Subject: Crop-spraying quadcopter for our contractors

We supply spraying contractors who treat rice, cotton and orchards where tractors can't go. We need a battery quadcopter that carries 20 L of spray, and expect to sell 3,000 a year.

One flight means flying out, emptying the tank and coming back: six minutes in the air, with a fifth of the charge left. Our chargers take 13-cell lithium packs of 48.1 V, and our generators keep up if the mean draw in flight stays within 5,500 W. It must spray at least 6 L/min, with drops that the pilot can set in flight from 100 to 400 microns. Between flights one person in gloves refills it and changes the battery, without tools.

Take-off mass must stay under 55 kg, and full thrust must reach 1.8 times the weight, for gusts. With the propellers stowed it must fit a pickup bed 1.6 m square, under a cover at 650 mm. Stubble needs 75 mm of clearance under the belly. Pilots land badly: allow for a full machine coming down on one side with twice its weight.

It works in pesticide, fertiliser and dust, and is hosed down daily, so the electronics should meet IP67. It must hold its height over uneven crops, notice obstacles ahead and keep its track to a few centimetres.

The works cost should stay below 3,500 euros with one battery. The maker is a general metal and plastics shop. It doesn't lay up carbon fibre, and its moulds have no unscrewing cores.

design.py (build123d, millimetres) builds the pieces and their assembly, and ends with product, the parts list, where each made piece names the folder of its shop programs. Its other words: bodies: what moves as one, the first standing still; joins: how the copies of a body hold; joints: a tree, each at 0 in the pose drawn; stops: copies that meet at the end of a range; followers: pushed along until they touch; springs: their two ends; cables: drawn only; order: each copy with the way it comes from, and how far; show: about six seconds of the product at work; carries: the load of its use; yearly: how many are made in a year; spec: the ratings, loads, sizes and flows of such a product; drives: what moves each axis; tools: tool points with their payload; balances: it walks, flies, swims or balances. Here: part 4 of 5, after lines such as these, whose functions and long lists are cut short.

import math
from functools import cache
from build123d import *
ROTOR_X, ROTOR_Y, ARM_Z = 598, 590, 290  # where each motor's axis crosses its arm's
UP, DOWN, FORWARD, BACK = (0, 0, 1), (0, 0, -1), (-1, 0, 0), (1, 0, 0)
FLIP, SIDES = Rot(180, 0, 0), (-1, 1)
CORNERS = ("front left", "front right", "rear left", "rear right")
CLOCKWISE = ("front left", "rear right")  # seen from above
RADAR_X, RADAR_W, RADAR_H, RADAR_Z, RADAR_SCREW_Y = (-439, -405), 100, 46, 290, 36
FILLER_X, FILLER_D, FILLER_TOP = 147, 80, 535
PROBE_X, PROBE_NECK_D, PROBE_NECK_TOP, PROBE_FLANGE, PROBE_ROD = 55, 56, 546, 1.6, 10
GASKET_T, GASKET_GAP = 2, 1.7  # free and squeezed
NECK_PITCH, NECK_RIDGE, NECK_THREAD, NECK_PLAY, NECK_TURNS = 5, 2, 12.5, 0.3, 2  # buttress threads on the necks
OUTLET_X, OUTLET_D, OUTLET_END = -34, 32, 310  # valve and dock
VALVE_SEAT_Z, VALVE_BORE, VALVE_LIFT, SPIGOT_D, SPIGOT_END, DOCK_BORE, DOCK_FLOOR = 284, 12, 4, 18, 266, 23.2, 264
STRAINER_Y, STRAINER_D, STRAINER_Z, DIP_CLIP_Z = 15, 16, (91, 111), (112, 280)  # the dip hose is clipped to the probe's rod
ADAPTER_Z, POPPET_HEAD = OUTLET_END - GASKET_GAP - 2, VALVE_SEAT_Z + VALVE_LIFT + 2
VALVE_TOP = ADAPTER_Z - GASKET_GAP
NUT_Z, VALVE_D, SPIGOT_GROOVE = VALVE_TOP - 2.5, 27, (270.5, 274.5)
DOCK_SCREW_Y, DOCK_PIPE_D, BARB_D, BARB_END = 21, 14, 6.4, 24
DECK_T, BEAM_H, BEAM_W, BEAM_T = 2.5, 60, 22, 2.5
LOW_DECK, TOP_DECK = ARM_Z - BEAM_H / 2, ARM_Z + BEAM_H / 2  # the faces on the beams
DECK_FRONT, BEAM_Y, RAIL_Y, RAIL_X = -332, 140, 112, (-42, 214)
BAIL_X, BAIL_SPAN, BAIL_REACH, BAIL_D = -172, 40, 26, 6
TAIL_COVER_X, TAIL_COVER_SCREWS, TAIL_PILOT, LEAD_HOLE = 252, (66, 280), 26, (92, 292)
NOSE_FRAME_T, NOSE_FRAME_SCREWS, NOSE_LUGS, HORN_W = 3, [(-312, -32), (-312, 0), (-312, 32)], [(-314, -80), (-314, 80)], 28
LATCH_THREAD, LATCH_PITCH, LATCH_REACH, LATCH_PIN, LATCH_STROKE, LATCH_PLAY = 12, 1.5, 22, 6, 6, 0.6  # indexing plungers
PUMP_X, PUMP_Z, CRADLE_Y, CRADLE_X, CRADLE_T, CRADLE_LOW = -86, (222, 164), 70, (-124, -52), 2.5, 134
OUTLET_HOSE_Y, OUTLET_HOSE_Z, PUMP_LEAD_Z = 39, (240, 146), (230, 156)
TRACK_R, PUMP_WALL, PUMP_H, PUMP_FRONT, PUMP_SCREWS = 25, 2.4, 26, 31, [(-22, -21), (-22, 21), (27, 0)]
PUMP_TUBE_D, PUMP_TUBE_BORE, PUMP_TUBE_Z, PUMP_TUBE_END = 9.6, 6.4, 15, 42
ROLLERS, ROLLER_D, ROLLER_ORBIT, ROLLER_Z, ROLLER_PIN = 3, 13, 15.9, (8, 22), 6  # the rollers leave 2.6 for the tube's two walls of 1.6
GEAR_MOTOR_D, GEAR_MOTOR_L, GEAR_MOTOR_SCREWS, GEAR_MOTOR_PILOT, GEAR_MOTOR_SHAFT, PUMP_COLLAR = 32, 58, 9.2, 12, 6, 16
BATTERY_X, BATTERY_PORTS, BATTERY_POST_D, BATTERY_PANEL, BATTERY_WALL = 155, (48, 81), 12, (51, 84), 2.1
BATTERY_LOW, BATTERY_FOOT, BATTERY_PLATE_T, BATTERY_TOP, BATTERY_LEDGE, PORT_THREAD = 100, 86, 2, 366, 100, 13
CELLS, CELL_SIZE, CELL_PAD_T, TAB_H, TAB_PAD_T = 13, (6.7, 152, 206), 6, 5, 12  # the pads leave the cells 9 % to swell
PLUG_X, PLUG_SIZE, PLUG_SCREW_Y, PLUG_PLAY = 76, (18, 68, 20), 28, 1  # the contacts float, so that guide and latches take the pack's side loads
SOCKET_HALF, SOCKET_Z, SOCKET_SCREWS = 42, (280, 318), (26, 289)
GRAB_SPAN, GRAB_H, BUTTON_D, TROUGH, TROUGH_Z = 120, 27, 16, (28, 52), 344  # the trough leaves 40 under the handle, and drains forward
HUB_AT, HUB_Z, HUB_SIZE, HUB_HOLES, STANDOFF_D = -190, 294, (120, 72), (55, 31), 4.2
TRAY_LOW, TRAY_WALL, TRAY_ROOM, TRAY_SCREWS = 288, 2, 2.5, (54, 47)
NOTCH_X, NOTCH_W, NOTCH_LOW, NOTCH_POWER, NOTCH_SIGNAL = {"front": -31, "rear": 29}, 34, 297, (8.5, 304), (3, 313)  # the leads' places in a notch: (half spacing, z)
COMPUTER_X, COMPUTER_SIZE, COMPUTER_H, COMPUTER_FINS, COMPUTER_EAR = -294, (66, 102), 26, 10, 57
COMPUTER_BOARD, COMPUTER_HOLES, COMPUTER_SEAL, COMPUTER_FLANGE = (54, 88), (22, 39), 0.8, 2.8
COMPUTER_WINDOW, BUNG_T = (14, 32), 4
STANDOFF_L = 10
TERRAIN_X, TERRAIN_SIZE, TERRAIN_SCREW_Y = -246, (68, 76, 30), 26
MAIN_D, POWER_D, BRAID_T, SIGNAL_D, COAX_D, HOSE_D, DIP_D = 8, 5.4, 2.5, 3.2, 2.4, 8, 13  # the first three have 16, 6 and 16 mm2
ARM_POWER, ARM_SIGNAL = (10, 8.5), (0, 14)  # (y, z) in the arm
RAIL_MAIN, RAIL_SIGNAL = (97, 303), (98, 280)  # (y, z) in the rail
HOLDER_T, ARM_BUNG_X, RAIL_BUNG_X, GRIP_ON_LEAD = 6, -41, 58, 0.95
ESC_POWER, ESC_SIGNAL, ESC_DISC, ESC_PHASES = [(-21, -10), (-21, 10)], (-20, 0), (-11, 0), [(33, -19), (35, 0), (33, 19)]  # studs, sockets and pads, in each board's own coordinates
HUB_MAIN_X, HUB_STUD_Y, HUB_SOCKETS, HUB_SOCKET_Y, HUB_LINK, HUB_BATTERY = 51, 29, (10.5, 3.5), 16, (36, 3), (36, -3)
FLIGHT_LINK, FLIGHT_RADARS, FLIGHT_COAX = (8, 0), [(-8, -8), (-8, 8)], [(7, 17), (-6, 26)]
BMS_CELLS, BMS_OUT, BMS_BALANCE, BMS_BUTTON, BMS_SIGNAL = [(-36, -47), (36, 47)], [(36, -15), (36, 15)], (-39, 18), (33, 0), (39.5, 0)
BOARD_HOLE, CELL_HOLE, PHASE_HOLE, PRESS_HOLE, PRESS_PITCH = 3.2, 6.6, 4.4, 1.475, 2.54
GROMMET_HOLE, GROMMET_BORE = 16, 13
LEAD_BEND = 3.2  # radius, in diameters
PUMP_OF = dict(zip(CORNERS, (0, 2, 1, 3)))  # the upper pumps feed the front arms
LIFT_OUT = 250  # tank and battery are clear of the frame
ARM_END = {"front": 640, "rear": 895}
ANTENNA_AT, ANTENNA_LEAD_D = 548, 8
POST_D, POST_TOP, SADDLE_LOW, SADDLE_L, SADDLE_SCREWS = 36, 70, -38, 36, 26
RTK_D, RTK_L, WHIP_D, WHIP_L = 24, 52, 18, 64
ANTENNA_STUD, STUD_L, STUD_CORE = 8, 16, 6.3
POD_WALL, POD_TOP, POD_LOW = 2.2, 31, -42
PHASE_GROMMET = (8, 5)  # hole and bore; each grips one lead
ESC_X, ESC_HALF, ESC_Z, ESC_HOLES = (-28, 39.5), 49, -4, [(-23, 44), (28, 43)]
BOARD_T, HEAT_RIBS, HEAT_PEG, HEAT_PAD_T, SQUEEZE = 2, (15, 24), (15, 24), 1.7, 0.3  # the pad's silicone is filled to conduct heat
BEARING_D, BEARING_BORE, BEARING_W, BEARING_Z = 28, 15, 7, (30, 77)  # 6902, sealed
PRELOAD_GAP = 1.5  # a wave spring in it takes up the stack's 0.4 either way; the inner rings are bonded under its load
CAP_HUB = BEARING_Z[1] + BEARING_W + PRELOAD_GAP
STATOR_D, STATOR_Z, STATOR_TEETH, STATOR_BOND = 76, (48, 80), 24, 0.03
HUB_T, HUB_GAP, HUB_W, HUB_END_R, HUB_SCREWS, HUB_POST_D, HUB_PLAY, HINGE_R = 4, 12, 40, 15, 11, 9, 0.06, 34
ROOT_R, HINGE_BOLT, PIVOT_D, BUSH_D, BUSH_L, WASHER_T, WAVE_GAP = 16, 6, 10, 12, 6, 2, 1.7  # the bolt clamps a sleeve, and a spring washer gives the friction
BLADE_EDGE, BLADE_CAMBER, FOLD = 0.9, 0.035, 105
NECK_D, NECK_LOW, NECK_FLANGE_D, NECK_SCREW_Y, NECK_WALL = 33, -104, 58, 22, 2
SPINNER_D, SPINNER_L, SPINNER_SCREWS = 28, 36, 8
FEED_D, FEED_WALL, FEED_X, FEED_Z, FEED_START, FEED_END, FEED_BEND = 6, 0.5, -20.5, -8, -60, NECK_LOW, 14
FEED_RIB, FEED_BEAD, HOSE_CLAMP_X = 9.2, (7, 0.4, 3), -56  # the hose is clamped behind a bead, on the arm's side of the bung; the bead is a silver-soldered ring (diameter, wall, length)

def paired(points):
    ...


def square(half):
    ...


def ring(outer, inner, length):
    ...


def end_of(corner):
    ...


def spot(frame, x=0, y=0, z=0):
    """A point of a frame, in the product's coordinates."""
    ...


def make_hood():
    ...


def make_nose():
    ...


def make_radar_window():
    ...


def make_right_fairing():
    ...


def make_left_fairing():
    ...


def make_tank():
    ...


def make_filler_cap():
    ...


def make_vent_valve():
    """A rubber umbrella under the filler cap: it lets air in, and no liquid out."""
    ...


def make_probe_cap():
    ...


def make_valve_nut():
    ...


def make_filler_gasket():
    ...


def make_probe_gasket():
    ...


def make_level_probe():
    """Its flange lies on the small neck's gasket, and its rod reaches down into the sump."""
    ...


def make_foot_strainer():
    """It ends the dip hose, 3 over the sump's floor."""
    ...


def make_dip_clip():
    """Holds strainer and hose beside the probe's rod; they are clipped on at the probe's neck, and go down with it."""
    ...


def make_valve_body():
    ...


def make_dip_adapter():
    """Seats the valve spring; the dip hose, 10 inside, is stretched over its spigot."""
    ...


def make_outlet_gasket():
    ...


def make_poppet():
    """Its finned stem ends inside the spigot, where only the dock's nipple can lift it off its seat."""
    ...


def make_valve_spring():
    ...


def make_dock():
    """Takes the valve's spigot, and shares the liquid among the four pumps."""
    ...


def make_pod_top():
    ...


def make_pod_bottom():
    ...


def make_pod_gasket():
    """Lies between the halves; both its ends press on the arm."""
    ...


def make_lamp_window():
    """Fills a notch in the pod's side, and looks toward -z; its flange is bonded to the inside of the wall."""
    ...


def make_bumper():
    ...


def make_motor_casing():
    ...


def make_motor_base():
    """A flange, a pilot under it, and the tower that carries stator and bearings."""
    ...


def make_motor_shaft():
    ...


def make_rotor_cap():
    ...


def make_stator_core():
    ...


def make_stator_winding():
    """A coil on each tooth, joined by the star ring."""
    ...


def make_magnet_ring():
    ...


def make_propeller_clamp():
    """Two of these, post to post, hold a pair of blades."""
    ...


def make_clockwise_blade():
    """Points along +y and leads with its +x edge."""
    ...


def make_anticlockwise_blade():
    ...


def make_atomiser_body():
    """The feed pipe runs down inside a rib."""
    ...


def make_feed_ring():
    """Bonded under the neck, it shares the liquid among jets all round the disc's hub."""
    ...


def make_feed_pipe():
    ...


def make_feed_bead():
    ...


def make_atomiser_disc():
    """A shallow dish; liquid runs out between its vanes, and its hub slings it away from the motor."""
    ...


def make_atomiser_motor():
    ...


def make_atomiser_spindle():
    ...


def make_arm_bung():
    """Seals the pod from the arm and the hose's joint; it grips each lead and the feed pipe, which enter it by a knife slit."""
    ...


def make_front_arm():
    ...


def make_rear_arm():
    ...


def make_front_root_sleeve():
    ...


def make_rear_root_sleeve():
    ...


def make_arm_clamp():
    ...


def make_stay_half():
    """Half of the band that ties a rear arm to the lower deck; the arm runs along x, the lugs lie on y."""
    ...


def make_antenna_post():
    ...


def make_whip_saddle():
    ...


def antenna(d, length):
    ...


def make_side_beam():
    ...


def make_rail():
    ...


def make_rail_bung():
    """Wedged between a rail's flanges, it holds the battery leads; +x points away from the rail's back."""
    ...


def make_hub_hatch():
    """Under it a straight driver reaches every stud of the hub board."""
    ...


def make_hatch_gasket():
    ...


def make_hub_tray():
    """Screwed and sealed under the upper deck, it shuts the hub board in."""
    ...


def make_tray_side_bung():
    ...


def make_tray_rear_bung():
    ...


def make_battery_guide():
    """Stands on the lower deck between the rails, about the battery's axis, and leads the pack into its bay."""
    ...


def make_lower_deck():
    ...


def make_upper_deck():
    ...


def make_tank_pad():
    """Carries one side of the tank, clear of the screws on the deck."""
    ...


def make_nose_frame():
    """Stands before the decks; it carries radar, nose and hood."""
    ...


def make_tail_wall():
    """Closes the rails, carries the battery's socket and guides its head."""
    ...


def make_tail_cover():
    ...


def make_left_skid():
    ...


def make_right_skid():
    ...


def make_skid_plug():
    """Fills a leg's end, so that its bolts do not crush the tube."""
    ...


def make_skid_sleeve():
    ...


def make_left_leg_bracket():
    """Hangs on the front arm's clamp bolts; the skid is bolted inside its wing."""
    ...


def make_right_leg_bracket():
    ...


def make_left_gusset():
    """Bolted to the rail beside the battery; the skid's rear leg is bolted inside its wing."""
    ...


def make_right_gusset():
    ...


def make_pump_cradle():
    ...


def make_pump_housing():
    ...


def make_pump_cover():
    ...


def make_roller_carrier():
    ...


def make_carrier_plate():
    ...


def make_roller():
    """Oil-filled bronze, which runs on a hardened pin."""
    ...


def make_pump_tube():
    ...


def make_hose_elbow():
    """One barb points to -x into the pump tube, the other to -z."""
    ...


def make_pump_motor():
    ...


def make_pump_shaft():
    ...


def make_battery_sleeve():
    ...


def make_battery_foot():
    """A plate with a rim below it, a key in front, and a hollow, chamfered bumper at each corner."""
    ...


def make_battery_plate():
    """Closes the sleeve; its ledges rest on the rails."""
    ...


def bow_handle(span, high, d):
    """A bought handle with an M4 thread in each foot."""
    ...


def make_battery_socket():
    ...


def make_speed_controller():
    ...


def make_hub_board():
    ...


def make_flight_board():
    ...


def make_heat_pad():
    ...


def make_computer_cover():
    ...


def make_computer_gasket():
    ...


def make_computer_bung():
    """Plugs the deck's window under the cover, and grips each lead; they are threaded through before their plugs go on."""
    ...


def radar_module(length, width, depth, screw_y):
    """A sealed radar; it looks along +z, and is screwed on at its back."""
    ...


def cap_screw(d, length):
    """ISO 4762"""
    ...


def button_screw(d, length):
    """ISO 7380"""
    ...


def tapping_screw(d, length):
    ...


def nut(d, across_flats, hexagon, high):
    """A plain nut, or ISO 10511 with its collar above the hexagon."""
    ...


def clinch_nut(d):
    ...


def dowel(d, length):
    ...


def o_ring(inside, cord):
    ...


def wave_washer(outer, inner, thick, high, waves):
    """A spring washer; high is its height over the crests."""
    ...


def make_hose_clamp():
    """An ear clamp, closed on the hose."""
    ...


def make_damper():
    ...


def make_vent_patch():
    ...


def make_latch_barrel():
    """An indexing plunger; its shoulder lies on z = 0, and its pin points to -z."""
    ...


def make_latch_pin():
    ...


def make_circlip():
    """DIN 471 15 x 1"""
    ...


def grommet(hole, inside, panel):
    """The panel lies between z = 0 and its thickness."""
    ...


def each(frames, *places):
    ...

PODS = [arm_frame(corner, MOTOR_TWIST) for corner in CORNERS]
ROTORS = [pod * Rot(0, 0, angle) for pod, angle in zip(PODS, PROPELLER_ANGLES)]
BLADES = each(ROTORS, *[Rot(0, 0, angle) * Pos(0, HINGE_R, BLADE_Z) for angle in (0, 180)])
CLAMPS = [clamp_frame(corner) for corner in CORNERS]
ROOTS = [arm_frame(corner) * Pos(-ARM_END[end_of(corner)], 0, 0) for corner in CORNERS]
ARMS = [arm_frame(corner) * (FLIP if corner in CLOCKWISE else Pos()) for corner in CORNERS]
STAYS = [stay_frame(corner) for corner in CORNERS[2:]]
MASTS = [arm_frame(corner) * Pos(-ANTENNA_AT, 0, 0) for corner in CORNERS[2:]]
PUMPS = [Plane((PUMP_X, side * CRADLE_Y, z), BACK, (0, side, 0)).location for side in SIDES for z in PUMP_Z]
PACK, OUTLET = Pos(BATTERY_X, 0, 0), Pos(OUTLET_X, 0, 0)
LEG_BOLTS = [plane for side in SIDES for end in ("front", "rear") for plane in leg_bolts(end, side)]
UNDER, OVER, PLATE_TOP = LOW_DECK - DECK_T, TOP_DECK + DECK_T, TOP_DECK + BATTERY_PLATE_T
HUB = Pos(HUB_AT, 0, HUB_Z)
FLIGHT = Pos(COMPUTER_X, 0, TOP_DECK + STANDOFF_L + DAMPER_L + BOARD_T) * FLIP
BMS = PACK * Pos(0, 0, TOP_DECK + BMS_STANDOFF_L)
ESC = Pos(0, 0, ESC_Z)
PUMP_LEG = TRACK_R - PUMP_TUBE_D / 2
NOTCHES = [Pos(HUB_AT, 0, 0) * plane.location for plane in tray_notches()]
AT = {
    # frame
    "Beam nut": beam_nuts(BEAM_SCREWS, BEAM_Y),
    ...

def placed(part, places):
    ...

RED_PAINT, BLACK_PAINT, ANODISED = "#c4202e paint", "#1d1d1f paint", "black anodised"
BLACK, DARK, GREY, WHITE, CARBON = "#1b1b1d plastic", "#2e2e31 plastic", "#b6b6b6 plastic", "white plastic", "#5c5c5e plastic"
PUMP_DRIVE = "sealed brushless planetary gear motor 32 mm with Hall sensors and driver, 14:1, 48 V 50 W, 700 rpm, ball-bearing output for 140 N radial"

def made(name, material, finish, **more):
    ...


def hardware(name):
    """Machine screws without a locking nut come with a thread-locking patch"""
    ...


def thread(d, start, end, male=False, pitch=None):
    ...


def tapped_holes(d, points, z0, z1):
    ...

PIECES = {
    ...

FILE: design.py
    "Pump housing": made("Pump housing", "PA6-GF30", BLACK),
    "Pump cover": made("Pump cover", "PA6-GF30", BLACK),
    "Roller carrier": made("Roller carrier", "acetal (POM)", WHITE),
    "Carrier plate": made("Carrier plate", "acetal (POM)", WHITE),
    "Roller": made("Roller", "sintered bronze", "bronze"),
    "Roller pin": {"bought": "hardened and ground dowel pin ISO 8734, 6 x 18", "material": "stainless steel 420", "finish": "stainless steel", "grams": 4},
    "Pump tube": {"bought": "thermoplastic elastomer pump tube 9.6 x 6.4", "material": "TPE", "finish": "#d8cf9c rubber", "grams": 7, "tube": PUMP_TUBE_D},
    "Hose elbow": {"bought": "barbed hose elbow 6.4 mm", "material": "PP", "finish": "#d8cf9c plastic", "grams": 1},
    "Pump motor": {"bought": PUMP_DRIVE, "material": "mild steel S235", "finish": BLACK_PAINT, "grams": 190, "threads": tapped_holes(3, square(GEAR_MOTOR_SCREWS), 0, -7)},
    "Pump shaft": {"bought": PUMP_DRIVE, "material": "stainless steel 420", "finish": "stainless steel", "grams": 9},
    "Cradle screw": hardware("ISO7380 M4x8"),
    "Dock screw": hardware("ISO7380 M4x10"),
    "Pump motor screw": hardware("ISO7380 M3x10"),
    "Pump cover screw": hardware("TAPPING 2.9x9.5"),
    # tank
    "Tank": made("Tank", "HDPE", GREY),
    "Filler cap": made("Filler cap", "PP", GREY),
    "Probe cap": made("Probe cap", "PP", GREY),
    "Vent valve": {"bought": "umbrella check valve 16, for a 3 mm hole", "material": "rubber FKM", "finish": "grey rubber", "grams": 0.4, "flexible": True},
    "Filler gasket": made("Filler gasket", "rubber FKM", "black rubber"),
    "Outlet gasket": made("Outlet gasket", "rubber FKM", "black rubber"),
    "Probe gasket": made("Probe gasket", "rubber FKM", "black rubber"),
    "Level probe": {"bought": "sealed wireless level and temperature probe with its own cell, 450 long", "material": "PP", "finish": GREY, "grams": 85},
    "Foot strainer": {"bought": "foot strainer 16, 50 mesh, for a 10 mm hose", "material": "PP", "finish": WHITE, "grams": 4},
    "Dip clip": made("Dip clip", "rubber FKM", "black rubber"),
    "Valve body": made("Valve body", "PP", BLACK),
    "Valve nut": made("Valve nut", "PP", BLACK),
    "Dip adapter": made("Dip adapter", "PP", BLACK),
    "Poppet": made("Poppet", "PP", WHITE),
    "Valve spring": made("Valve spring", "stainless steel 304", "stainless steel"),
    "Poppet seal": {"bought": "ORING 11.5x2", "material": "rubber FKM"},
    "Spigot seal": {"bought": "ORING 18x3", "material": "rubber FKM"},
    # battery
    "Battery sleeve": made("Battery sleeve", "aluminium 6063-T6", ANODISED),
    "Battery foot": made("Battery foot", "PC-ABS V0", BLACK),
    "Battery plate": made("Battery plate", "aluminium 5052-H32", ANODISED),
    "Battery head": made("Battery head", "PC-ABS V0", DARK),
    "Battery board": made("Battery board", "FR4", "green"),
    "Cell stack": {"bought": "lithium-polymer cell stack 13S, 48.1 V 18 Ah, with balance lead and thermistor", "material": "PET", "finish": "aluminium", "grams": 4600},
    "Cell pad": made("Cell pad", "foam", "black rubber"),
    "Tab pad": made("Tab pad", "foam", "black rubber"),
    "Battery heat pad": made("Battery heat pad", "silicone", "grey rubber"),
    "Battery plug": {"bought": "sealed blade power plug, 60 V, 2 poles 200 A, 350 A for 10 s, and 2 signal pins", "material": "PA6-GF30 V0", "finish": BLACK, "grams": 70, "threads": tapped_holes(3, paired([(0, PLUG_SCREW_Y)]), 0, -8)},
    "Battery handle": {"bought": "aluminium bow handle, 120 mm centres, M4", "material": "aluminium 6061-T6", "finish": ANODISED, "grams": 25, "threads": tapped_holes(4, paired([(0, GRAB_SPAN / 2)]), 0, 9)},
    "Power button": {"bought": "sealed latching push switch M16x1, 60 V 0.1 A", "material": "PA6", "finish": BLACK, "grams": 6, "threads": [thread(BUTTON_D, (0, 0, 0), (0, 0, -14), True, 1)]},
    "Button nut": {"bought": "thin panel nut M16x1, hexagon 19, 2.5 thick, brass", "material": "brass", "finish": "nickel", "grams": 2.6, "threads": [thread(BUTTON_D, (0, 0, 0), (0, 0, 2.5), pitch=1)]},
    "Battery standoff": {"bought": "STANDOFF M3x4"},
    "Foot screw": hardware("ISO4762 M4x12"),
    "Head screw": hardware("ISO4762 M4x16"),
    "Plug screw": hardware("ISO7380 M3x8"),
    "Handle screw": hardware("ISO7380 M4x10"),
    "Battery board screw": hardware("ISO7380 M3x6"),
}


def every(piece):
    return [f"{piece}-{n + 1}" for n in range(len(AT[piece]))]


def share(piece, k, count=1):
    """The copies of a piece that belong to the k-th unit, where each unit has count of them."""
    return [f"{piece}-{k * count + n + 1}" for n in range(count)]


def unit(k, *pieces):
    return [f"{piece}-{k + 1}" for piece in pieces]

def way(frame, x=0, y=0, z=0):
    """A direction of a frame, in the product's coordinates."""
    return tuple(Vector(spot(frame, x, y, z)) - frame.position)


def blade(n):
    return f"Anticlockwise blade-{n - 1}" if 2 <= n < 6 else f"Clockwise blade-{n % 4 + 1}"


def arm(k, piece):
    return f"{end_of(CORNERS[k]).capitalize()} {piece}-{k % 2 + 1}"


# ================================================================ what moves
def hinge(name, on, frame, z=0, sense=1, **more):
    return {"name": name, "type": "hinge", "on": on, "moves": name, "at": spot(frame, z=z), "axis": way(frame, z=sense), **more}


BODIES, JOINTS, DRIVES = {"frame": ["Lower deck-1"]}, [], []
for k, corner in enumerate(CORNERS):
    rotor, atomiser, pump = f"{corner} rotor", f"{corner} atomiser", f"{corner} pump"
    BODIES[rotor] = (unit(k, "Rotor cap", "Magnet ring", "Motor shaft", "Circlip", "Preload washer") + share("Propeller screw", k, 4) + share("Blade washer", k, 4)
                     + [copy for piece in ("Bearing inner ring", "Propeller clamp", "Pivot sleeve", "Wave washer", "Blade bolt", "Blade nut") for copy in share(piece, k, 2)])
    BODIES[atomiser] = unit(k, "Atomiser spindle", "Atomiser disc", "Disc nut")
    p = PUMP_OF[corner]
    BODIES[pump] = unit(p, "Pump shaft", "Roller carrier", "Carrier plate") + share("Roller pin", p, ROLLERS)
    JOINTS += [hinge(rotor, "frame", PODS[k], BEARING_Z[1], -1 if corner in CLOCKWISE else 1), hinge(atomiser, "frame", PODS[k], NECK_LOW), hinge(pump, "frame", PUMPS[p], sense=-1 if p in (0, 3) else 1)]
    DRIVES += [{"joint": rotor, "by": unit(k, "Stator core", "Magnet ring"), "rated": 6.5, "peak": 12, "speed": 2850 * 6, "brake": False},
               {"joint": atomiser, "by": unit(k, "Atomiser motor", "Atomiser spindle"), "rated": 0.05, "peak": 0.08, "speed": 16000 * 6, "brake": False},
               {"joint": pump, "by": unit(p, "Pump motor", "Pump shaft"), "rated": 0.5, "peak": 1.2, "speed": 700 * 6, "brake": False}]
    for n in range(2):
        name = f"{corner} blade {n + 1}"
        BODIES[name] = [blade(2 * k + n), *unit(2 * k + n, "Blade bush")]
        JOINTS.append(hinge(name, rotor, BLADES[2 * k + n], range=[-FOLD, FOLD], holds_by=[f"Blade washer-{4 * k + 2 * n + 1}", blade(2 * k + n)]))
    for n in range(ROLLERS):
        name = f"{corner} roller {n + 1}"
        BODIES[name] = [f"Roller-{ROLLERS * p + n + 1}"]
        JOINTS.append(hinge(name, pump, AT["Roller"][ROLLERS * p + n]))
BODIES["tank"] = unit(0, "Tank", "Probe gasket", "Level probe", "Foot strainer", "Dip clip", "Valve body", "Dip adapter", "Outlet gasket", "Valve spring", "Spigot seal") + ["Outlet gasket-2", "Dip clip-2"]
BODIES["filler cap"] = unit(0, "Filler cap", "Filler gasket", "Vent valve")
BODIES["probe cap"] = unit(0, "Probe cap")
BODIES["valve nut"] = unit(0, "Valve nut")
BODIES["poppet"] = unit(0, "Poppet", "Poppet seal")
BODIES["battery"] = (unit(0, "Battery sleeve", "Battery foot", "Battery plate", "Battery head", "Battery board", "Cell stack", "Battery plug", "Battery handle", "Power button", "Button nut", "Tab pad", "Battery heat pad") + ["Vent patch-2"]
                     + [copy for piece in ("Cell pad", "Battery standoff", "Foot screw", "Head screw", "Plug screw", "Handle screw", "Battery board screw") for copy in every(piece)])
LATCHES = [f"{side} {load} latch" for load in ("tank", "battery") for side in ("left", "right")]
for n, (name, place) in enumerate(zip(LATCHES, AT["Latch"])):
    BODIES[name] = unit(n, "Latch pin")
    JOINTS.append({"name": name, "type": "slide", "on": "frame", "moves": name, "at": spot(place), "axis": way(place, z=1), "range": [0, LATCH_STROKE]})
TANK_FREE, BATTERY_FREE = (dict.fromkeys(pair, LATCH_STROKE) for pair in (LATCHES[:2], LATCHES[2:]))
JOINTS += [
    {"name": "tank", "type": "slide", "on": "frame", "moves": "tank", "at": (PROBE_X, 0, ARM_Z), "axis": UP, "range": [0, LIFT_OUT], "comes_out": True, "after": TANK_FREE, "holds_by": ["Latch pin-1", "Tank-1"]},
    {"name": "battery", "type": "slide", "on": "frame", "moves": "battery", "at": (BATTERY_X, 0, ARM_Z), "axis": UP, "range": [0, LIFT_OUT], "comes_out": True, "after": {**TANK_FREE, "tank": LIFT_OUT, **BATTERY_FREE},
     "holds_by": ["Latch pin-3", "Battery head-1"]},
    *[{"name": cap, "type": "screw", "on": "tank", "moves": cap, "at": (x, 0, z), "axis": UP, "pitch": NECK_PITCH, "range": [0, turns * 360], "comes_out": True}
      for cap, x, z, turns in (("filler cap", FILLER_X, FILLER_TOP, 4), ("probe cap", PROBE_X, PROBE_NECK_TOP, 6))],
    {"name": "valve nut", "type": "screw", "on": "tank", "moves": "valve nut", "at": (OUTLET_X, 0, OUTLET_END), "axis": DOWN, "pitch": NECK_PITCH, "range": [0, 9 * 360], "comes_out": True,
     "after": {**TANK_FREE, "tank": LIFT_OUT}},
    {"name": "poppet", "type": "slide", "on": "tank", "moves": "poppet", "at": (OUTLET_X, 0, VALVE_SEAT_Z), "axis": UP, "range": [-VALVE_LIFT, 0]},
]


# ================================================================ what is joined without screws
def pressed(piece, into, per=None):
    """Clinched hardware; with per, each copy of the other piece takes so many."""
    return [[copy, f"{into}-{n // per + 1 if per else 1}", "press"] for n, copy in enumerate(every(piece))]


JOINS = [*pressed("Beam nut", "Side beam", 4), *pressed("Fairing nut", "Side beam", 2), *pressed("Rail nut", "Rail", 7), *pressed("Gusset nut", "Rail", 4),
         *pressed("Lower deck nut", "Lower deck"), *pressed("Dock nut", "Lower deck"), *pressed("Upper deck nut", "Upper deck"), *pressed("Clamp nut", "Upper deck"), *pressed("Nose nut", "Nose frame"), *pressed("Tail nut", "Tail wall"),
         *[[copy, "Hub tray-1", "glue"] for copy in [*every("Tray side bung"), "Tray rear bung-1"]], *pressed("Computer standoff", "Upper deck"), *pressed("Battery standoff", "Battery plate"), ["Computer bung-1", "Upper deck-1", "press"],
         *[[copy, "Upper deck-1", "glue"] for copy in [*every("Tank pad"), "Computer gasket-1", "Hatch gasket-1"]], *[[*unit(k, "Rail bung", "Rail"), "glue"] for k in range(2)],
         *[[copy, "Left skid-1" if n < 2 else "Right skid-1", "press"] for n, copy in enumerate(every("Skid sleeve"))],
         ["Radar window-1", "Nose-1", "glue"], ["Cell stack-1", "Battery foot-1", "glue"], *[[copy, "Cell stack-1", "glue"] for copy in every("Cell pad")],
         ["Vent patch-1", "Computer cover-1", "glue"], ["Vent patch-2", "Battery head-1", "glue"], ["Tab pad-1", "Battery plate-1", "glue"], ["Battery heat pad-1", "Battery plate-1", "glue"],
         ["Dip clip-1", "Level probe-1", "press"], ["Dip clip-2", "Level probe-1", "press"], ["Foot strainer-1", "Dip clip-1", "press"],
         ["Poppet seal-1", "Poppet-1", "press"], ["Spigot seal-1", "Valve body-1", "press"]]
# These screwed seams are bedded in sealant, against spray and wash water
JOINS += [["Hub tray-1", "Upper deck-1", "glue"], ["Battery foot-1", "Battery sleeve-1", "glue"], ["Battery handle-1", "Battery head-1", "glue"],
          *[[copy, "Battery plate-1", "glue"] for copy in unit(0, "Battery sleeve", "Battery head", "Battery plug")],
          *[[*unit(k, *seam), "glue"] for k in range(4) for seam in (("Motor base", "Pod top"), ("Atomiser body", "Pod bottom"))]]
JOINS += [[*unit(n, "Blade bush"), blade(n), "glue"] for n in range(8)]
for k in range(4):
    JOINS += [[arm(k, "root sleeve"), arm(k, "arm"), "glue"], [*unit(k, "Arm bung"), arm(k, "arm"), "press"], [*unit(k, "Stator core", "Motor base"), "glue"], [*unit(k, "Magnet ring", "Rotor cap"), "glue"], [*unit(k, "Motor shaft", "Rotor cap"), "press"],
              [*unit(k, "Circlip", "Motor shaft"), "snap"], [*unit(k, "Feed pipe", "Atomiser body"), "glue"], [*unit(k, "Feed bead", "Feed pipe"), "solder"],
              [*unit(k, "Feed ring", "Atomiser body"), "glue"], [*unit(k, "Pod gasket", "Pod bottom"), "glue"], [*unit(k, "Roller carrier", "Pump shaft"), "press"], [*unit(k, "Carrier plate", "Pump shaft"), "press"],
              [*unit(k, "Pump tube", "Pump housing"), "clamp"],  # the soft tube is pinched in two rigid slots, under the cover
              *[[copy, f"Pod top-{k + 1}", "glue"] for copy in share("Lamp window", k, 2)],
              *[[copy, f"Pump tube-{k + 1}", "press"] for copy in share("Hose elbow", k, 2)],  # the tube is stretched over a barb
              *[[copy, f"Motor base-{k + 1}", "press"] for copy in share("Bearing outer ring", k, 2)], *[[copy, f"Motor shaft-{k + 1}", "glue"] for copy in share("Bearing inner ring", k, 2)],
              *[[copy, plate, "press"] for copy in share("Roller pin", k, ROLLERS) for plate in unit(k, "Roller carrier", "Carrier plate")]]


# ================================================================ order of assembly
def put(copies, side=None, travel=40, **more):
    step = {"put": [copies] if isinstance(copies, str) else copies, **more}
    return {**step, "from": side, "travel": travel} if side else step


def built(name, steps, side=None, travel=40, **more):
    """A unit that is built aside, and then put in."""
    return [{"group": name, "steps": steps}, put("@" + name, side, travel, **more)]


def screwed(x):
    return {"lead": NECK_PITCH, "at": (x, 0, 0)}


def driven(piece, k=None, count=None, travel=30):
    """Screws and nuts come along their own axes; those that come the same way share a step."""
    steps = {}
    for copy in every(piece) if k is None else share(piece, k, count):
        side = tuple(round(v, 4) + 0 for v in way(AT[piece][int(copy.rpartition("-")[2]) - 1], z=1))
        steps.setdefault(side, []).append(copy)
    return [put(copies, side, travel) for side, copies in steps.items()]


def beam_steps(beam, k, flange_nuts, count, web_nuts, web_count):
    inward, nuts = (0, -SIDES[k] * 30, 0), share(flange_nuts, k, count)
    return [put(f"{beam}-{k + 1}"), put(nuts[0::2], path=[(0, 0, 6), inward]), put(nuts[1::2], path=[(0, 0, -6), inward]), *driven(web_nuts, k, web_count)]


def pod_steps(k):
    """The lower half takes hose and leads at the arm's mouth, and slides on with the bung; the upper half is plugged in, pinned, and only then clamped."""
    up, down, out, inward = (way(PODS[k], **step) for step in ({"z": 1}, {"z": -1}, {"x": 1}, {"x": -1}))
    one = lambda *pieces: unit(k, *pieces)
    bearing = lambda n: [f"Bearing outer ring-{2 * k + n}", f"Bearing inner ring-{2 * k + n}"]
    rotor = built(f"bell {k + 1}", [put(one("Rotor cap")), put(one("Motor shaft"), up, 85), put(one("Magnet ring"), down, 70)], up, 70)
    motor = built(f"motor {k + 1}", [put(one("Motor base")), put(bearing(1), down, 15), put(bearing(2), up, 15), put(one("Stator core", "Stator winding"), up, 50), put(one("Preload washer"), up, 10), *rotor, put(one("Circlip"), down, 10)], up, 70)
    top = built(f"pod top {k + 1}", [put(one("Pod top")), put(share("Phase grommet", k, 3), up, 15), put(share("Lamp window", k, 2), down, 25), put(one("Motor casing"), up, 20), *driven("Casing screw", k, 3), *motor, *driven("Motor screw", k, 4, 45)], up, 40)
    atomiser = built(f"atomiser {k + 1}", [put(one("Atomiser body")), put(one("Atomiser motor", "Atomiser spindle"), up, 90), *driven("Atomiser motor screw", k, 2), put(one("Feed ring"), down, 25), put(one("Atomiser disc"), down, 20),
                                           *driven("Disc nut", k, 1)], down, 20)
    pipe = built(f"feed pipe {k + 1}", [put(one("Feed pipe")), put(one("Feed bead"), inward, 10)], up, 115)
    bottom = built(f"pod bottom {k + 1}", [put(one("Pod bottom")), put(one("Grommet"), down, 10), *atomiser, *driven("Atomiser screw", k, 2, 55), *pipe, put(one("Heat pad"), up, 20), put(one("Speed controller"), up, 20),
                                           *driven("Controller screw", k, 4), put(one("Pod gasket"), up, 20), put(one("Arm bung"), inward, 50), put(one("Hose clamp"), inward, 35)], out, 60)
    return [*bottom, *top, *driven("Arm pin screw", k, 1), *driven("Pod screw", k, 6, 60), put(one("Bumper"), out, 35), *driven("Bumper screw", k, 2, 45)]


def propeller_steps(k):
    up, (lower, upper), washers = way(PODS[k], z=1), share("Propeller clamp", k, 2), share("Blade washer", k, 4)
    blades = [step for n in (2 * k, 2 * k + 1) for step in built(f"blade {n + 1}", [put(blade(n)), put(unit(n, "Blade bush"), up, 15)], up, 35)]
    return [put(lower), *driven("Pivot sleeve", k, 2), put(washers[0::2], up, 20), *blades, put(washers[1::2], up, 25), *driven("Wave washer", k, 2), put(upper, up, 25),
            *driven("Blade bolt", k, 2, 40), *driven("Blade nut", k, 2)]


def pump_steps(k):
    out, one = way(PUMPS[k], z=1), lambda *pieces: unit(k, *pieces)
    carrier = built(f"carrier {k + 1}", [put(one("Roller carrier")), put(share("Roller pin", k, ROLLERS), out, 25), put(share("Roller", k, ROLLERS), out, 25), put(one("Carrier plate"), out, 10),
                                         put(one("Pump tube"), FORWARD, 75), put(share("Hose elbow", k, 2), BACK, 20)], out, 30)
    return [put(one("Pump motor", "Pump shaft"), path=[tuple(Vector(out) * -2.2), (60, 0, 0)]), put(one("Pump housing"), out, 30), *driven("Pump motor screw", k, 4, 40), *carrier, put(one("Pump cover"), out, 10), *driven("Pump cover screw", k, 3)]


def latches_back(first):
    """A pair of latch pins, as the ramps push them back."""
    return {f"Latch pin-{first + n}": (0, side * LATCH_STROKE, 0) for n, side in enumerate(SIDES)}


def skid_steps(k):
    skid = f"{('Left', 'Right')[k]} skid-1"
    plugs = [put(plug, tuple(-plane.x_dir), 70) for plug, plane in zip(share("Skid plug", k, 2), LEG_BOLTS[4 * k::2])]
    return built(f"skid {k + 1}", [put(skid), *[put(sleeve, along=skid) for sleeve in share("Skid sleeve", k, 2)], *plugs], DOWN, 280)


ORDER = [put("Lower deck-1"), *driven("Lower deck nut"), *driven("Dock nut"), put("Terrain radar-1", DOWN), *driven("Terrain radar screw"),
         put("Dock-1", path=[(55, 0, 0), (0, 0, 100)]), *driven("Dock screw"), put("Battery guide-1", UP)]
for k, side in enumerate(SIDES):
    ORDER += built(f"side beam {k + 1}", [*beam_steps("Side beam", k, "Beam nut", 4, "Fairing nut", 2), put(f"Bail-{k + 1}", (0, side, 0)), *driven("Bail screw", k, 2)], UP)
    ORDER += built(f"rail {k + 1}", [*beam_steps("Rail", k, "Rail nut", 7, "Gusset nut", 4), put(unit(k, "Rail bung"), (0, -side, 0), 30)], path=[(0, side * 12, 0), (0, 0, 70)])
ORDER += [*driven("Lower deck screw"), *driven("Guide screw"),
          *built("tail", [put("Tail wall-1"), *driven("Tail nut"), put(every("Grommet")[4:6], BACK, 10), put("Battery socket-1", BACK), *driven("Socket screw"), put("Tail cover-1", BACK, 50), *driven("Tail cover screw")], BACK, 50), *driven("Tail screw"),
          put("Left gusset-1", (0, -1, 0)), put("Right gusset-1", (0, 1, 0)), *driven("Gusset screw"),
          *[put(unit(n, "Latch barrel", "Latch pin"), way(place, z=1)) for n, place in enumerate(AT["Latch"])], *driven("Latch nut"), put(share("Arm clamp", 0, 8)[0::2], UP, 70)]
for k in range(4):
    ORDER += built(f"arm {k + 1}", [put(arm(k, "arm")), put(arm(k, "root sleeve"), way(PODS[k], x=-1), 240)], UP, 130)
ORDER += [put(share("Arm clamp", 0, 8)[1::2], UP),
          *built("upper deck", [put("Upper deck-1"), *driven("Clamp nut"), *driven("Upper deck nut"), put(every("Computer standoff"), DOWN, 25),
                                *built("hub tray", [put("Hub tray-1"), put([*every("Tray side bung"), "Tray rear bung-1"], UP, 30)], DOWN), *driven("Tray screw"),
                                put("Computer bung-1", UP), put("Computer gasket-1", UP), *driven("Damper"), put("Flight board-1", UP), *driven("Flight board screw"), *driven("Computer washer"),
                                *built("computer cover", [put("Computer cover-1"), put("Vent patch-1", DOWN)], UP), *driven("Computer screw", travel=50), put(every("Tank pad"), UP)], UP, 100),
          *driven("Upper deck screw"), put(["Left leg bracket-1", "Right leg bracket-1"], DOWN), *driven("Front clamp bolt", travel=90), *driven("Rear clamp bolt", travel=90),
          put("Hub board-1", UP, 45), *driven("Hub screw", travel=45), put("Hatch gasket-1", UP), *driven("Hatch washer"), put("Hub hatch-1", UP), *driven("Hatch screw")]
for k in range(2):
    outer, inner = share("Stay half", k, 2)
    ORDER += [put(inner, path=[way(PODS[k + 2], x=45), way(STAYS[k], y=30), (0, 0, -90)]), put(outer, way(STAYS[k], y=-1)), *skid_steps(k),
              put(f"Antenna post-{k + 1}", UP), put(f"Whip saddle-{k + 1}", DOWN), put(f"RTK antenna-{k + 1}", UP), put(f"Radio whip-{k + 1}", DOWN)]
ORDER += [*driven("Stay screw"), *driven("Stay nut", travel=12), *driven("Skid bolt", travel=50), *driven("Skid nut", travel=20), *driven("Antenna screw"),
          *built("pumps", [put("Pump cradle-1"), put(every("Grommet")[6:], BACK, 10), *[step for k in range(4) for step in pump_steps(k)]], DOWN, 270), *driven("Cradle screw")]
for k in range(4):
    ORDER += pod_steps(k)
NOSE_STEPS = [put("Nose frame-1"), *driven("Nose nut"), *driven("Radar grommet"), put(every("Radar spacer"), FORWARD), put("Obstacle radar-1", FORWARD), *driven("Radar screw", travel=90),
              *built("nose", [put("Nose-1"), put("Radar window-1", FORWARD)], FORWARD, 170), *driven("Nose screw", travel=140), put("Hood-1", UP, 220), *driven("Hood screw")]
ORDER += [*built("hood", NOSE_STEPS, FORWARD, 160), *driven("Nose frame screw", travel=80),
          put("Left fairing-1", (0, -1, 0), 60), put("Right fairing-1", (0, 1, 0), 60), *driven("Fairing screw", travel=50)]
PLATE_STEPS = [put("Battery plate-1"), put(every("Battery standoff"), DOWN, 15), put("Battery plug-1", DOWN), *driven("Plug screw"), put("Tab pad-1", DOWN), put("Battery heat pad-1", UP), put("Battery board-1", UP), *driven("Battery board screw")]
HEAD_STEPS = [put("Battery head-1"), put("Battery handle-1", UP), *driven("Handle screw", travel=60), put("Power button-1", UP), *driven("Button nut"), put("Vent patch-2", DOWN, 50)]
ORDER += built("battery", [put("Battery sleeve-1"), put("Battery foot-1", DOWN), *driven("Foot screw"), *built("cells", [put("Cell stack-1"), *driven("Cell pad")], UP, 230), *built("battery plate", PLATE_STEPS, UP), *built("battery head", HEAD_STEPS, UP), *driven("Head screw", travel=80)], UP, 320, aside=latches_back(3))
VALVE_STEPS = [put("Valve body-1"), put("Spigot seal-1", DOWN, 20), *built("poppet", [put("Poppet-1"), put("Poppet seal-1", DOWN, 30)], UP, 65), put("Valve spring-1", UP), put("Outlet gasket-1", UP), put("Dip adapter-1", UP), put("Outlet gasket-2", UP)]
ORDER += built("tank", [put("Tank-1"), *built("valve", VALVE_STEPS, DOWN, 260), put("Valve nut-1", DOWN, 70, **screwed(OUTLET_X)), put("Probe gasket-1", UP),
                        *built("probe", [put("Level probe-1"), put("Dip clip-2", DOWN, 200), put("Dip clip-1", DOWN, 30), put("Foot strainer-1", DOWN, 30)], UP, 470), put("Probe cap-1", UP, **screwed(PROBE_X)),
                        *built("filler cap", [put("Filler cap-1"), put("Vent valve-1", DOWN), put("Filler gasket-1", DOWN)], UP, **screwed(FILLER_X))], UP, 360, aside=latches_back(1))
for k in range(4):
    ORDER += [*built(f"propeller {k + 1}", propeller_steps(k), way(PODS[k], z=1)), *driven("Propeller screw", k, 4, 40)]


# ================================================================ leads and hoses
def lead(d, colour, corners, body="frame"):
    """A lead along straight runs; it rounds each corner at over three times its diameter."""
    points = [Vector(corner) for corner in corners]
    ways = [(b - a).normalized() for a, b in zip(points, points[1:])]
    through = [(points[0], ways[0])]
    for corner, before, after in zip(points[1:], ways, ways[1:]):
        reach = LEAD_BEND * d * math.tan(math.radians(before.get_angle(after)) / 2)
        through += [(corner - before * reach, before), (corner + after * reach, after)]
    through.append((points[-1], ways[-1]))
    return {"d": d, "finish": colour, "through": [[body, tuple(point), tuple(heading)] for point, heading in through]}


def on_board(board, at, high=0):
    """Above a board's component side."""
    return spot(board, *at, BOARD_T + high)


def hub_places(corner):
    """On the hub board, behind an arm's notch: its plus and minus studs, and the sockets of its signal and pump leads; each with its place across the notch."""
    x, side = NOTCH_X[end_of(corner)], 1 if corner.endswith("right") else -1
    power = [(pole * NOTCH_POWER[0], (x - side * pole * NOTCH_POWER[0], side * HUB_STUD_Y)) for pole in SIDES]
    return power + [(-way * NOTCH_SIGNAL[0], (x - side * reach, side * HUB_SOCKET_Y)) for way, reach in zip(SIDES, HUB_SOCKETS)]


def hub_mains():
    """The minus and the plus stud."""
    return paired([(HUB_MAIN_X, NOTCH_POWER[0])])


def into_socket(notch, across, at):
    """From outside a notch of the tray, over the board and down on a socket."""
    plug = on_board(HUB, at, 6)
    return [spot(notch, across, NOTCH_SIGNAL[1], 16), spot(notch, across, NOTCH_SIGNAL[1], -4), (*plug[:2], NOTCH_SIGNAL[1]), plug]


def arm_leads(k):
    corner, pod, side, notch = CORNERS[k], PODS[k], SIDES[k % 2], NOTCHES[k]
    end, esc, (*studs, signal, pumping) = end_of(corner), PODS[k] * ESC, hub_places(corner)
    root = lambda y, z, beyond=0: spot(pod, -ARM_END[end] - beyond, y, z)
    leads, z = [], ARM_POWER[1]
    for (x, y), colour, (across, at) in zip(ESC_POWER, (RED_WIRE, BLACK_WIRE), studs):
        leads.append(lead(POWER_D, colour, [spot(pod, x, y, z), root(y, z, -2), spot(notch, across, NOTCH_POWER[1], 13), spot(HUB, *at, NOTCH_POWER[1] - HUB_Z)]))
    y, z = ARM_SIGNAL
    leads.append(lead(SIGNAL_D, BLACK_WIRE, [on_board(esc, ESC_SIGNAL, 6), spot(pod, *ESC_SIGNAL, z), spot(pod, -80, y, z), root(y + 6, z - 1), *into_socket(notch, *signal)]))
    leads.append(lead(SIGNAL_D, BLACK_WIRE, [spot(pod, z=NECK_LOW + NECK_WALL + SPINNER_L), spot(pod, z=-34), spot(pod, *ESC_DISC, -18), spot(esc, *ESC_DISC, -6)]))
    for x, y in ESC_PHASES:
        leads.append(lead(POWER_D, BLACK_WIRE, [on_board(esc, (x, y)), spot(pod, x, y, POD_TOP + 5), spot(pod, *(Vector(x, y).normalized() * 34).to_tuple()[:2], STATOR_Z[0] - 4)]))
    n = PUMP_OF[corner] % 2
    port = lambda high: (OUTLET_X, side * (CRADLE_Y + PUMP_TUBE_Z - 19), PUMP_Z[n] + high * PUMP_LEG * (1, -1)[n])
    outlet, inlet, y = port(1), port(-1), side * OUTLET_HOSE_Y
    rise = [(-162, y * 0.8, OUTLET_HOSE_Z[0]), root(0, FEED_Z, 50)] if end == "front" else [(-156, y, OUTLET_HOSE_Z[1]), root(0, FEED_Z, 66)]
    leads.append(lead(HOSE_D, HOSE, [outlet, (OUTLET_X, y, outlet[2]), (CRADLE_X[0] + 4, y, outlet[2]), *rise, spot(pod, HOSE_CLAMP_X + 3, 0, FEED_Z)]))
    leads[-1]["through"].append(["frame", spot(pod, HOSE_CLAMP_X + 8, 0, FEED_Z), way(pod, x=1)])  # on through its clamp
    leads.append(lead(HOSE_D, HOSE, [(OUTLET_X, side * BARB_END, inlet[2]), inlet]))
    z = PUMP_LEAD_Z[n]
    leads.append(lead(SIGNAL_D, BLACK_WIRE, [(PUMP_X - 14, side * 17, z), (-135, side * 17, z), ((-195, -180)[n], side * 22, z), *into_socket(notch, *pumping)]))
    if end == "rear":
        for (x, y), high, z in zip(FLIGHT_COAX, (POST_TOP - STUD_L, SADDLE_LOW + STUD_L), (1, -14.2)):
            socket, low = on_board(FLIGHT, (x, -side * y), 2), LOW_DECK + 14 + z / 3  # the flight board hangs upside down
            leads.append(lead(COAX_D, BLACK_WIRE, [spot(MASTS[k - 2], z=high), spot(pod, -ANTENNA_AT, 0, z), root(0, z, 12), (-190, side * 50, low), (*socket[:2], low), socket]))
    return leads


def body_leads():
    x, (hole_y, hole_z), notch, leads = BATTERY_X + PLUG_X + 10, LEAD_HOLE, NOTCHES[-1], []
    for side, colour, cell, out, main in zip(SIDES, (BLACK_WIRE, RED_WIRE), BMS_CELLS, BMS_OUT, hub_mains()):
        stud_at = spot(HUB, *main, NOTCH_POWER[1] - HUB_Z)
        leads.append(lead(MAIN_D, colour, [(x, side * SOCKET_HALF, hole_z + 2), (x, side * (hole_y + 1), hole_z + 2), (190, side * (hole_y + 1), hole_z + 2), *[(along, side * RAIL_MAIN[0], RAIL_MAIN[1]) for along in (160, -20)], (-98, *stud_at[1:]), stud_at]))
        leads.append(lead(CELL_HOLE - 1, colour, [spot(PACK, side * (CELLS - 1) * CELL_SIZE[0] / 2, cell[1], BATTERY_LOW + CELL_SIZE[2] + TAB_H), spot(BMS, *cell)], "battery"))
        lug, plug = on_board(BMS, out, 8), spot(PACK, PLUG_X + 2, out[1] * 0.8, TOP_DECK)
        leads.append(lead(BRAID_T, colour, [lug, (*plug[:2], lug[2]), plug], "battery"))
    link, low = on_board(FLIGHT, FLIGHT_LINK, 7), TRAY_LOW - 6
    turn, *inside = into_socket(notch, HUB_LINK[1], HUB_LINK)
    leads.append(lead(SIGNAL_D, BLACK_WIRE, [link, (*link[:2], low), (*turn[:2], low), turn, inside[-2], inside[-1]]))
    z, (y, low), (turn, *inside) = hole_z - 4.5, RAIL_SIGNAL, into_socket(notch, HUB_BATTERY[1], HUB_BATTERY)
    leads.append(lead(SIGNAL_D, BLACK_WIRE, [(x - 14, -SOCKET_HALF, z), (x - 14, -hole_y, z), (190, -hole_y, z), *[(along, -y, low) for along in (160, -20)], turn, inside[-2], inside[-1]]))
    ahead, below = (on_board(FLIGHT, at, 7) for at in FLIGHT_RADARS)
    leads.append(lead(SIGNAL_D, BLACK_WIRE, [(RADAR_X[1] + 8, 0, RADAR_Z), (DECK_FRONT + 6, 0, RADAR_Z), (*ahead[:2], RADAR_Z), ahead]))
    leads.append(lead(SIGNAL_D, BLACK_WIRE, [(TERRAIN_X, 0, UNDER + 8), (TERRAIN_X, 0, ARM_Z - 13), (*below[:2], ARM_Z - 13), below]))
    for at, end, high in ((BMS_BUTTON, spot(PACK, PLUG_X - BUTTON_D / 2, 0, BATTERY_TOP - 10), BATTERY_TOP - 10), (BMS_SIGNAL, spot(PACK, PLUG_X, 0, TOP_DECK), BATTERY_TOP - 23)):
        start = on_board(BMS, at, 6)
        leads.append(lead(COAX_D, BLACK_WIRE, [start, (*start[:2], high), *([(*end[:2], high)] if end[2] < high else []), end], "battery"))
    leads.append(lead(4, WHITE, [spot(PACK, *BMS_BALANCE, BATTERY_LOW + CELL_SIZE[2]), spot(BMS, *BMS_BALANCE)], "battery"))
    leads.append(lead(DIP_D, HOSE, [(OUTLET_X, 0, ADAPTER_Z + 28), (OUTLET_X, 0, 392), (PROBE_X, STRAINER_Y, 392), (PROBE_X, STRAINER_Y, DIP_CLIP_Z[0] + HOLDER_T + 1)], "tank"))
    return leads


RED_WIRE, BLACK_WIRE, HOSE = "red rubber", "black rubber", "#d8cf9c rubber"


if __name__ == "__main__":
    assembly = Compound(children=[
        make_lower_deck(),  # Lower deck-1
        make_upper_deck(),  # Upper deck-1
        *placed(make_side_beam(), [Pos(0, -BEAM_Y, ARM_Z), Pos(0, BEAM_Y, ARM_Z) * FLIP]),  # Side beam
        *placed(make_rail(), [Pos(0, -RAIL_Y, ARM_Z), Pos(0, RAIL_Y, ARM_Z) * FLIP]),  # Rail
        make_tail_wall(),  # Tail wall-1
        make_nose_frame(),  # Nose frame-1
        *placed(clinch_nut(4), AT["Beam nut"]),  # Beam nut
        *placed(clinch_nut(4), AT["Rail nut"]),  # Rail nut
        *placed(clinch_nut(4), AT["Fairing nut"]),  # Fairing nut
        *placed(clinch_nut(4), AT["Lower deck nut"]),  # Lower deck nut
        *placed(clinch_nut(4), AT["Dock nut"]),  # Dock nut
        *placed(clinch_nut(4), AT["Upper deck nut"]),  # Upper deck nut
        *placed(clinch_nut(4), AT["Nose nut"]),  # Nose nut
        *placed(clinch_nut(4), AT["Tail nut"]),  # Tail nut
        *placed(clinch_nut(5), AT["Gusset nut"]),  # Gusset nut
        *placed(button_screw(4, 8), AT["Lower deck screw"]),  # Lower deck screw
        *placed(button_screw(4, 8), AT["Upper deck screw"]),  # Upper deck screw
        *placed(button_screw(4, 8), AT["Tail screw"]),  # Tail screw
        *placed(button_screw(4, 8), AT["Nose frame screw"]),  # Nose frame screw
        *placed(bow_handle(BAIL_SPAN, BAIL_REACH, BAIL_D + 1), AT["Bail"]),  # Bail
        *placed(button_screw(4, 10), AT["Bail screw"]),  # Bail screw
        *placed(make_tank_pad(), AT["Tank pad"]),  # Tank pad
        *placed(make_latch_barrel(), AT["Latch"]),  # Latch barrel
        *placed(make_latch_pin(), AT["Latch"]),  # Latch pin
        *placed(nut(LATCH_THREAD, 18, 6, 6), AT["Latch nut"]),  # Latch nut
        PACK * make_battery_guide(),  # Battery guide-1
        *placed(tapping_screw(3.5, 13), AT["Guide screw"]),  # Guide screw
        *placed(make_front_arm(), ARMS[:2]),  # Front arm
        *placed(make_rear_arm(), ARMS[2:]),  # Rear arm
        *placed(make_front_root_sleeve(), ROOTS[:2]),  # Front root sleeve
        *placed(make_rear_root_sleeve(), ROOTS[2:]),  # Rear root sleeve
        *placed(make_arm_clamp(), each(CLAMPS, FLIP, Pos())),  # Arm clamp
        *placed(cap_screw(5, 75), AT["Front clamp bolt"]),  # Front clamp bolt
        *placed(cap_screw(5, 70), AT["Rear clamp bolt"]),  # Rear clamp bolt
        *placed(clinch_nut(5), AT["Clamp nut"]),  # Clamp nut
        *placed(make_stay_half(), AT["Stay half"]),  # Stay half
        *placed(cap_screw(4, 18), AT["Stay screw"]),  # Stay screw
        *placed(nut(4, 7, 3.2, 5), AT["Stay nut"]),  # Stay nut
        *placed(make_antenna_post(), MASTS),  # Antenna post
        *placed(make_whip_saddle(), MASTS),  # Whip saddle
        *placed(tapping_screw(3.5, 13), AT["Antenna screw"]),  # Antenna screw
        *placed(antenna(RTK_D, RTK_L), each(MASTS, Pos(0, 0, POST_TOP))),  # RTK antenna

        *placed(antenna(WHIP_D, WHIP_L), each(MASTS, Pos(0, 0, SADDLE_LOW) * FLIP)),  # Radio whip
        make_left_skid(),  # Left skid-1
        make_right_skid(),  # Right skid-1
        make_left_leg_bracket(),  # Left leg bracket-1
        make_right_leg_bracket(),  # Right leg bracket-1
        make_left_gusset(),  # Left gusset-1
        make_right_gusset(),  # Right gusset-1
        *placed(make_skid_sleeve(), AT["Skid sleeve"]),  # Skid sleeve
        *placed(button_screw(5, 12), AT["Gusset screw"]),  # Gusset screw
        *placed(make_skid_plug(), [plane.location for plane in LEG_BOLTS[::2]]),  # Skid plug
        *placed(cap_screw(5, 40), AT["Skid bolt"]),  # Skid bolt
        *placed(nut(5, 8, 4.7, 6.2), AT["Skid nut"]),  # Skid nut
        make_hood(),  # Hood-1
        make_nose(),  # Nose-1
        make_radar_window(),  # Radar window-1
        make_left_fairing(),  # Left fairing-1
        make_right_fairing(),  # Right fairing-1
        make_tail_cover(),  # Tail cover-1
        *placed(tapping_screw(3.5, 13), AT["Hood screw"]),  # Hood screw
        *placed(button_screw(4, 8), AT["Nose screw"]),  # Nose screw
        *placed(button_screw(4, 8), AT["Fairing screw"]),  # Fairing screw
        *placed(tapping_screw(3.5, 13), AT["Tail cover screw"]),  # Tail cover screw
        HUB * make_hub_board(),  # Hub board-1
        FLIGHT * make_flight_board(),  # Flight board-1
        Pos(COMPUTER_X, 0, OVER + COMPUTER_SEAL) * make_computer_cover(),  # Computer cover-1
        Pos(COMPUTER_X, 0, (TOP_DECK + OVER - BUNG_T) / 2) * make_computer_bung(),  # Computer bung-1
        Pos(COMPUTER_X, 0, OVER) * make_computer_gasket(),  # Computer gasket-1
        *placed(ring(9, 4.3, COMPUTER_SEAL), AT["Computer washer"]),  # Computer washer
        Pos(HUB_AT, 0, OVER + COMPUTER_SEAL) * make_hub_hatch(),  # Hub hatch-1
        Pos(HUB_AT, 0, OVER) * make_hatch_gasket(),  # Hatch gasket-1
        *placed(ring(9, 4.3, COMPUTER_SEAL), AT["Hatch washer"]),  # Hatch washer
        *placed(button_screw(4, 10), AT["Hatch screw"]),  # Hatch screw
        Pos(HUB_AT, 0, 0) * make_hub_tray(),  # Hub tray-1
        *placed(make_tray_side_bung(), AT["Tray side bung"]),  # Tray side bung
        NOTCHES[-1] * Pos(0, 0, -BUNG_T / 2) * make_tray_rear_bung(),  # Tray rear bung-1
        *placed(tapping_screw(2.9, 9.5), AT["Tray screw"]),  # Tray screw
        *placed(ring(STANDOFF_D, 3, STANDOFF_L), AT["Computer standoff"]),  # Computer standoff
        *placed(make_damper(), AT["Damper"]),  # Damper
        *placed(make_vent_patch(), AT["Vent patch"]),  # Vent patch
        *placed(tapping_screw(2.9, 9.5), AT["Hub screw"]),  # Hub screw
        *placed(button_screw(3, 6), AT["Flight board screw"]),  # Flight board screw
        *placed(button_screw(4, 10), AT["Computer screw"]),  # Computer screw
        Plane((RADAR_X[1], 0, RADAR_Z), UP, FORWARD).location * radar_module(RADAR_H, RADAR_W, RADAR_X[1] - RADAR_X[0], RADAR_SCREW_Y),  # Obstacle radar-1
        Pos(TERRAIN_X, 0, UNDER) * FLIP * radar_module(*TERRAIN_SIZE, TERRAIN_SCREW_Y),  # Terrain radar-1
        *placed(ring(10, 4.3, DECK_FRONT - NOSE_FRAME_T - RADAR_X[1]), AT["Radar spacer"]),  # Radar spacer
        *placed(cap_screw(4, 80), AT["Radar screw"]),  # Radar screw
        *placed(button_screw(4, 10), AT["Terrain radar screw"]),  # Terrain radar screw
        make_battery_socket(),  # Battery socket-1
        *placed(button_screw(4, 10), AT["Socket screw"]),  # Socket screw
        *placed(grommet(GROMMET_HOLE, GROMMET_BORE, DECK_T), AT["Grommet"]),  # Grommet
        *placed(make_arm_bung(), AT["Arm bung"]),  # Arm bung
        *placed(make_rail_bung(), AT["Rail bung"]),  # Rail bung
        *placed(grommet(GROMMET_HOLE, GROMMET_BORE, NOSE_FRAME_T), AT["Radar grommet"]),  # Radar grommet
        *placed(make_pod_top(), PODS),  # Pod top
        *placed(make_pod_bottom(), PODS),  # Pod bottom
        *placed(make_pod_gasket(), PODS),  # Pod gasket
        *placed(make_bumper(), PODS),  # Bumper
        *placed(make_lamp_window(), AT["Lamp window"]),  # Lamp window
        *placed(make_speed_controller(), each(PODS, ESC)),  # Speed controller
        *placed(make_heat_pad(), each(PODS, Pos(0, 0, ESC_Z - HEAT_PAD_T))),  # Heat pad
        *placed(grommet(*PHASE_GROMMET, POD_WALL), AT["Phase grommet"]),  # Phase grommet
        *placed(cap_screw(4, 18), AT["Pod screw"]),  # Pod screw
        *placed(button_screw(4, 8), AT["Arm pin screw"]),  # Arm pin screw
        *placed(cap_screw(3, 10), AT["Bumper screw"]),  # Bumper screw
        *placed(button_screw(3, 6), AT["Controller screw"]),  # Controller screw
        *placed(make_motor_casing(), PODS),  # Motor casing
        *placed(make_motor_base(), PODS),  # Motor base
        *placed(make_motor_shaft(), PODS),  # Motor shaft
        *placed(make_rotor_cap(), ROTORS),  # Rotor cap
        *placed(make_stator_core(), PODS),  # Stator core
        *placed(make_stator_winding(), PODS),  # Stator winding
        *placed(make_magnet_ring(), PODS),  # Magnet ring
        *placed(ring(BEARING_D, 19.4, BEARING_W), AT["Bearing"]),  # Bearing outer ring
        *placed(ring(19.2, BEARING_BORE, BEARING_W), AT["Bearing"]),  # Bearing inner ring
        *placed(make_circlip(), each(PODS, Pos(0, 0, BEARING_Z[0]))),  # Circlip
        *placed(wave_washer(19, 15.3, 0.4, PRELOAD_GAP + SQUEEZE, 3), each(PODS, Pos(0, 0, CAP_HUB - PRELOAD_GAP - SQUEEZE / 2))),  # Preload washer
        *placed(button_screw(3, 8), AT["Casing screw"]),  # Casing screw
        *placed(cap_screw(4, 10), AT["Motor screw"]),  # Motor screw
        *placed(make_propeller_clamp(), AT["Propeller clamp"]),  # Propeller clamp
        *placed(make_clockwise_blade(), BLADES[:2] + BLADES[6:]),  # Clockwise blade
        *placed(make_anticlockwise_blade(), BLADES[2:6]),  # Anticlockwise blade
        *placed(ring(BUSH_D, PIVOT_D + 0.06, BUSH_L), AT["Blade bush"]),  # Blade bush
        *placed(ring(20, 10.2, WASHER_T), AT["Blade washer"]),  # Blade washer
        *placed(wave_washer(18, 10.5, 0.8, WAVE_GAP + SQUEEZE, 2), AT["Wave washer"]),  # Wave washer
        *placed(ring(PIVOT_D, HINGE_BOLT + 0.2, HUB_GAP), AT["Pivot sleeve"]),  # Pivot sleeve
        *placed(button_screw(6, 30), AT["Blade bolt"]),  # Blade bolt
        *placed(nut(6, 10, 5.2, 7), AT["Blade nut"]),  # Blade nut
        *placed(cap_screw(4, 30), AT["Propeller screw"]),  # Propeller screw
        *placed(make_atomiser_body(), PODS),  # Atomiser body
        *placed(make_atomiser_disc(), PODS),  # Atomiser disc
        *placed(make_feed_pipe(), PODS),  # Feed pipe
        *placed(make_feed_ring(), each(PODS, Pos(0, 0, NECK_LOW))),  # Feed ring
        *placed(make_feed_bead(), each(PODS, Pos(FEED_START, 0, FEED_Z) * Plane.YZ.location)),  # Feed bead
        *placed(make_hose_clamp(), each(PODS, Pos(HOSE_CLAMP_X, 0, FEED_Z) * Plane.YZ.location)),  # Hose clamp
        *placed(make_atomiser_motor(), PODS),  # Atomiser motor
        *placed(make_atomiser_spindle(), PODS),  # Atomiser spindle
        *placed(nut(4, 7, 3.2, 5), AT["Disc nut"]),  # Disc nut
        *placed(tapping_screw(2.9, 9.5), AT["Atomiser screw"]),  # Atomiser screw
        *placed(button_screw(3, 6), AT["Atomiser motor screw"]),  # Atomiser motor screw
        make_pump_cradle(),  # Pump cradle-1
        OUTLET * make_dock(),  # Dock-1
        *placed(make_pump_housing(), PUMPS),  # Pump housing
        *placed(make_pump_cover(), each(PUMPS, Pos(0, 0, PUMP_H))),  # Pump cover
        *placed(make_roller_carrier(), PUMPS),  # Roller carrier
        *placed(make_carrier_plate(), each(PUMPS, Pos(0, 0, ROLLER_Z[1] + 0.2))),  # Carrier plate
        *placed(make_roller(), AT["Roller"]),  # Roller
        *placed(dowel(ROLLER_PIN, 18), AT["Roller pin"]),  # Roller pin
        *placed(make_pump_tube(), PUMPS),  # Pump tube
        *placed(make_hose_elbow(), AT["Hose elbow"]),  # Hose elbow
        *placed(make_pump_motor(), each(PUMPS, Pos(0, 0, -CRADLE_T))),  # Pump motor
        *placed(make_pump_shaft(), each(PUMPS, Pos(0, 0, -CRADLE_T))),  # Pump shaft
        *placed(button_screw(4, 8), AT["Cradle screw"]),  # Cradle screw
        *placed(button_screw(4, 10), AT["Dock screw"]),  # Dock screw
        *placed(button_screw(3, 10), AT["Pump motor screw"]),  # Pump motor screw
        *placed(tapping_screw(2.9, 9.5), AT["Pump cover screw"]),  # Pump cover screw
        make_tank(),  # Tank-1
        Pos(FILLER_X, 0, FILLER_TOP + GASKET_GAP) * make_filler_cap(),  # Filler cap-1
        Pos(PROBE_X, 0, PROBE_NECK_TOP + GASKET_GAP + PROBE_FLANGE) * make_probe_cap(),  # Probe cap-1
        Pos(FILLER_X, 0, FILLER_TOP + GASKET_GAP) * make_vent_valve(),  # Vent valve-1
        Pos(FILLER_X, 0, FILLER_TOP + GASKET_GAP) * FLIP * make_filler_gasket(),  # Filler gasket-1
        *placed(make_outlet_gasket(), each([OUTLET], Pos(0, 0, VALVE_TOP), Pos(0, 0, OUTLET_END - GASKET_GAP))),  # Outlet gasket
        Pos(PROBE_X, 0, PROBE_NECK_TOP + GASKET_GAP) * FLIP * make_probe_gasket(),  # Probe gasket-1
        Pos(PROBE_X, 0, PROBE_NECK_TOP + GASKET_GAP) * make_level_probe(),  # Level probe-1
        Pos(PROBE_X, STRAINER_Y, 0) * make_foot_strainer(),  # Foot strainer-1
        *placed(make_dip_clip(), [Pos(PROBE_X, 0, z) for z in DIP_CLIP_Z]),  # Dip clip
        OUTLET * make_valve_body(),  # Valve body-1
        OUTLET * Pos(0, 0, NUT_Z) * FLIP * make_valve_nut(),  # Valve nut-1
        OUTLET * make_dip_adapter(),  # Dip adapter-1
        OUTLET * make_poppet(),  # Poppet-1
        OUTLET * Pos(0, 0, POPPET_HEAD + 2) * make_valve_spring(),  # Valve spring-1
        OUTLET * Pos(0, 0, POPPET_HEAD - 1) * o_ring(11.5, 2),  # Poppet seal-1
        OUTLET * Pos(0, 0, sum(SPIGOT_GROOVE) / 2) * o_ring(SPIGOT_D, 3),  # Spigot seal-1
        PACK * make_battery_sleeve(),  # Battery sleeve-1
        PACK * make_battery_foot(),  # Battery foot-1
        PACK * Pos(0, 0, TOP_DECK) * make_battery_plate(),  # Battery plate-1
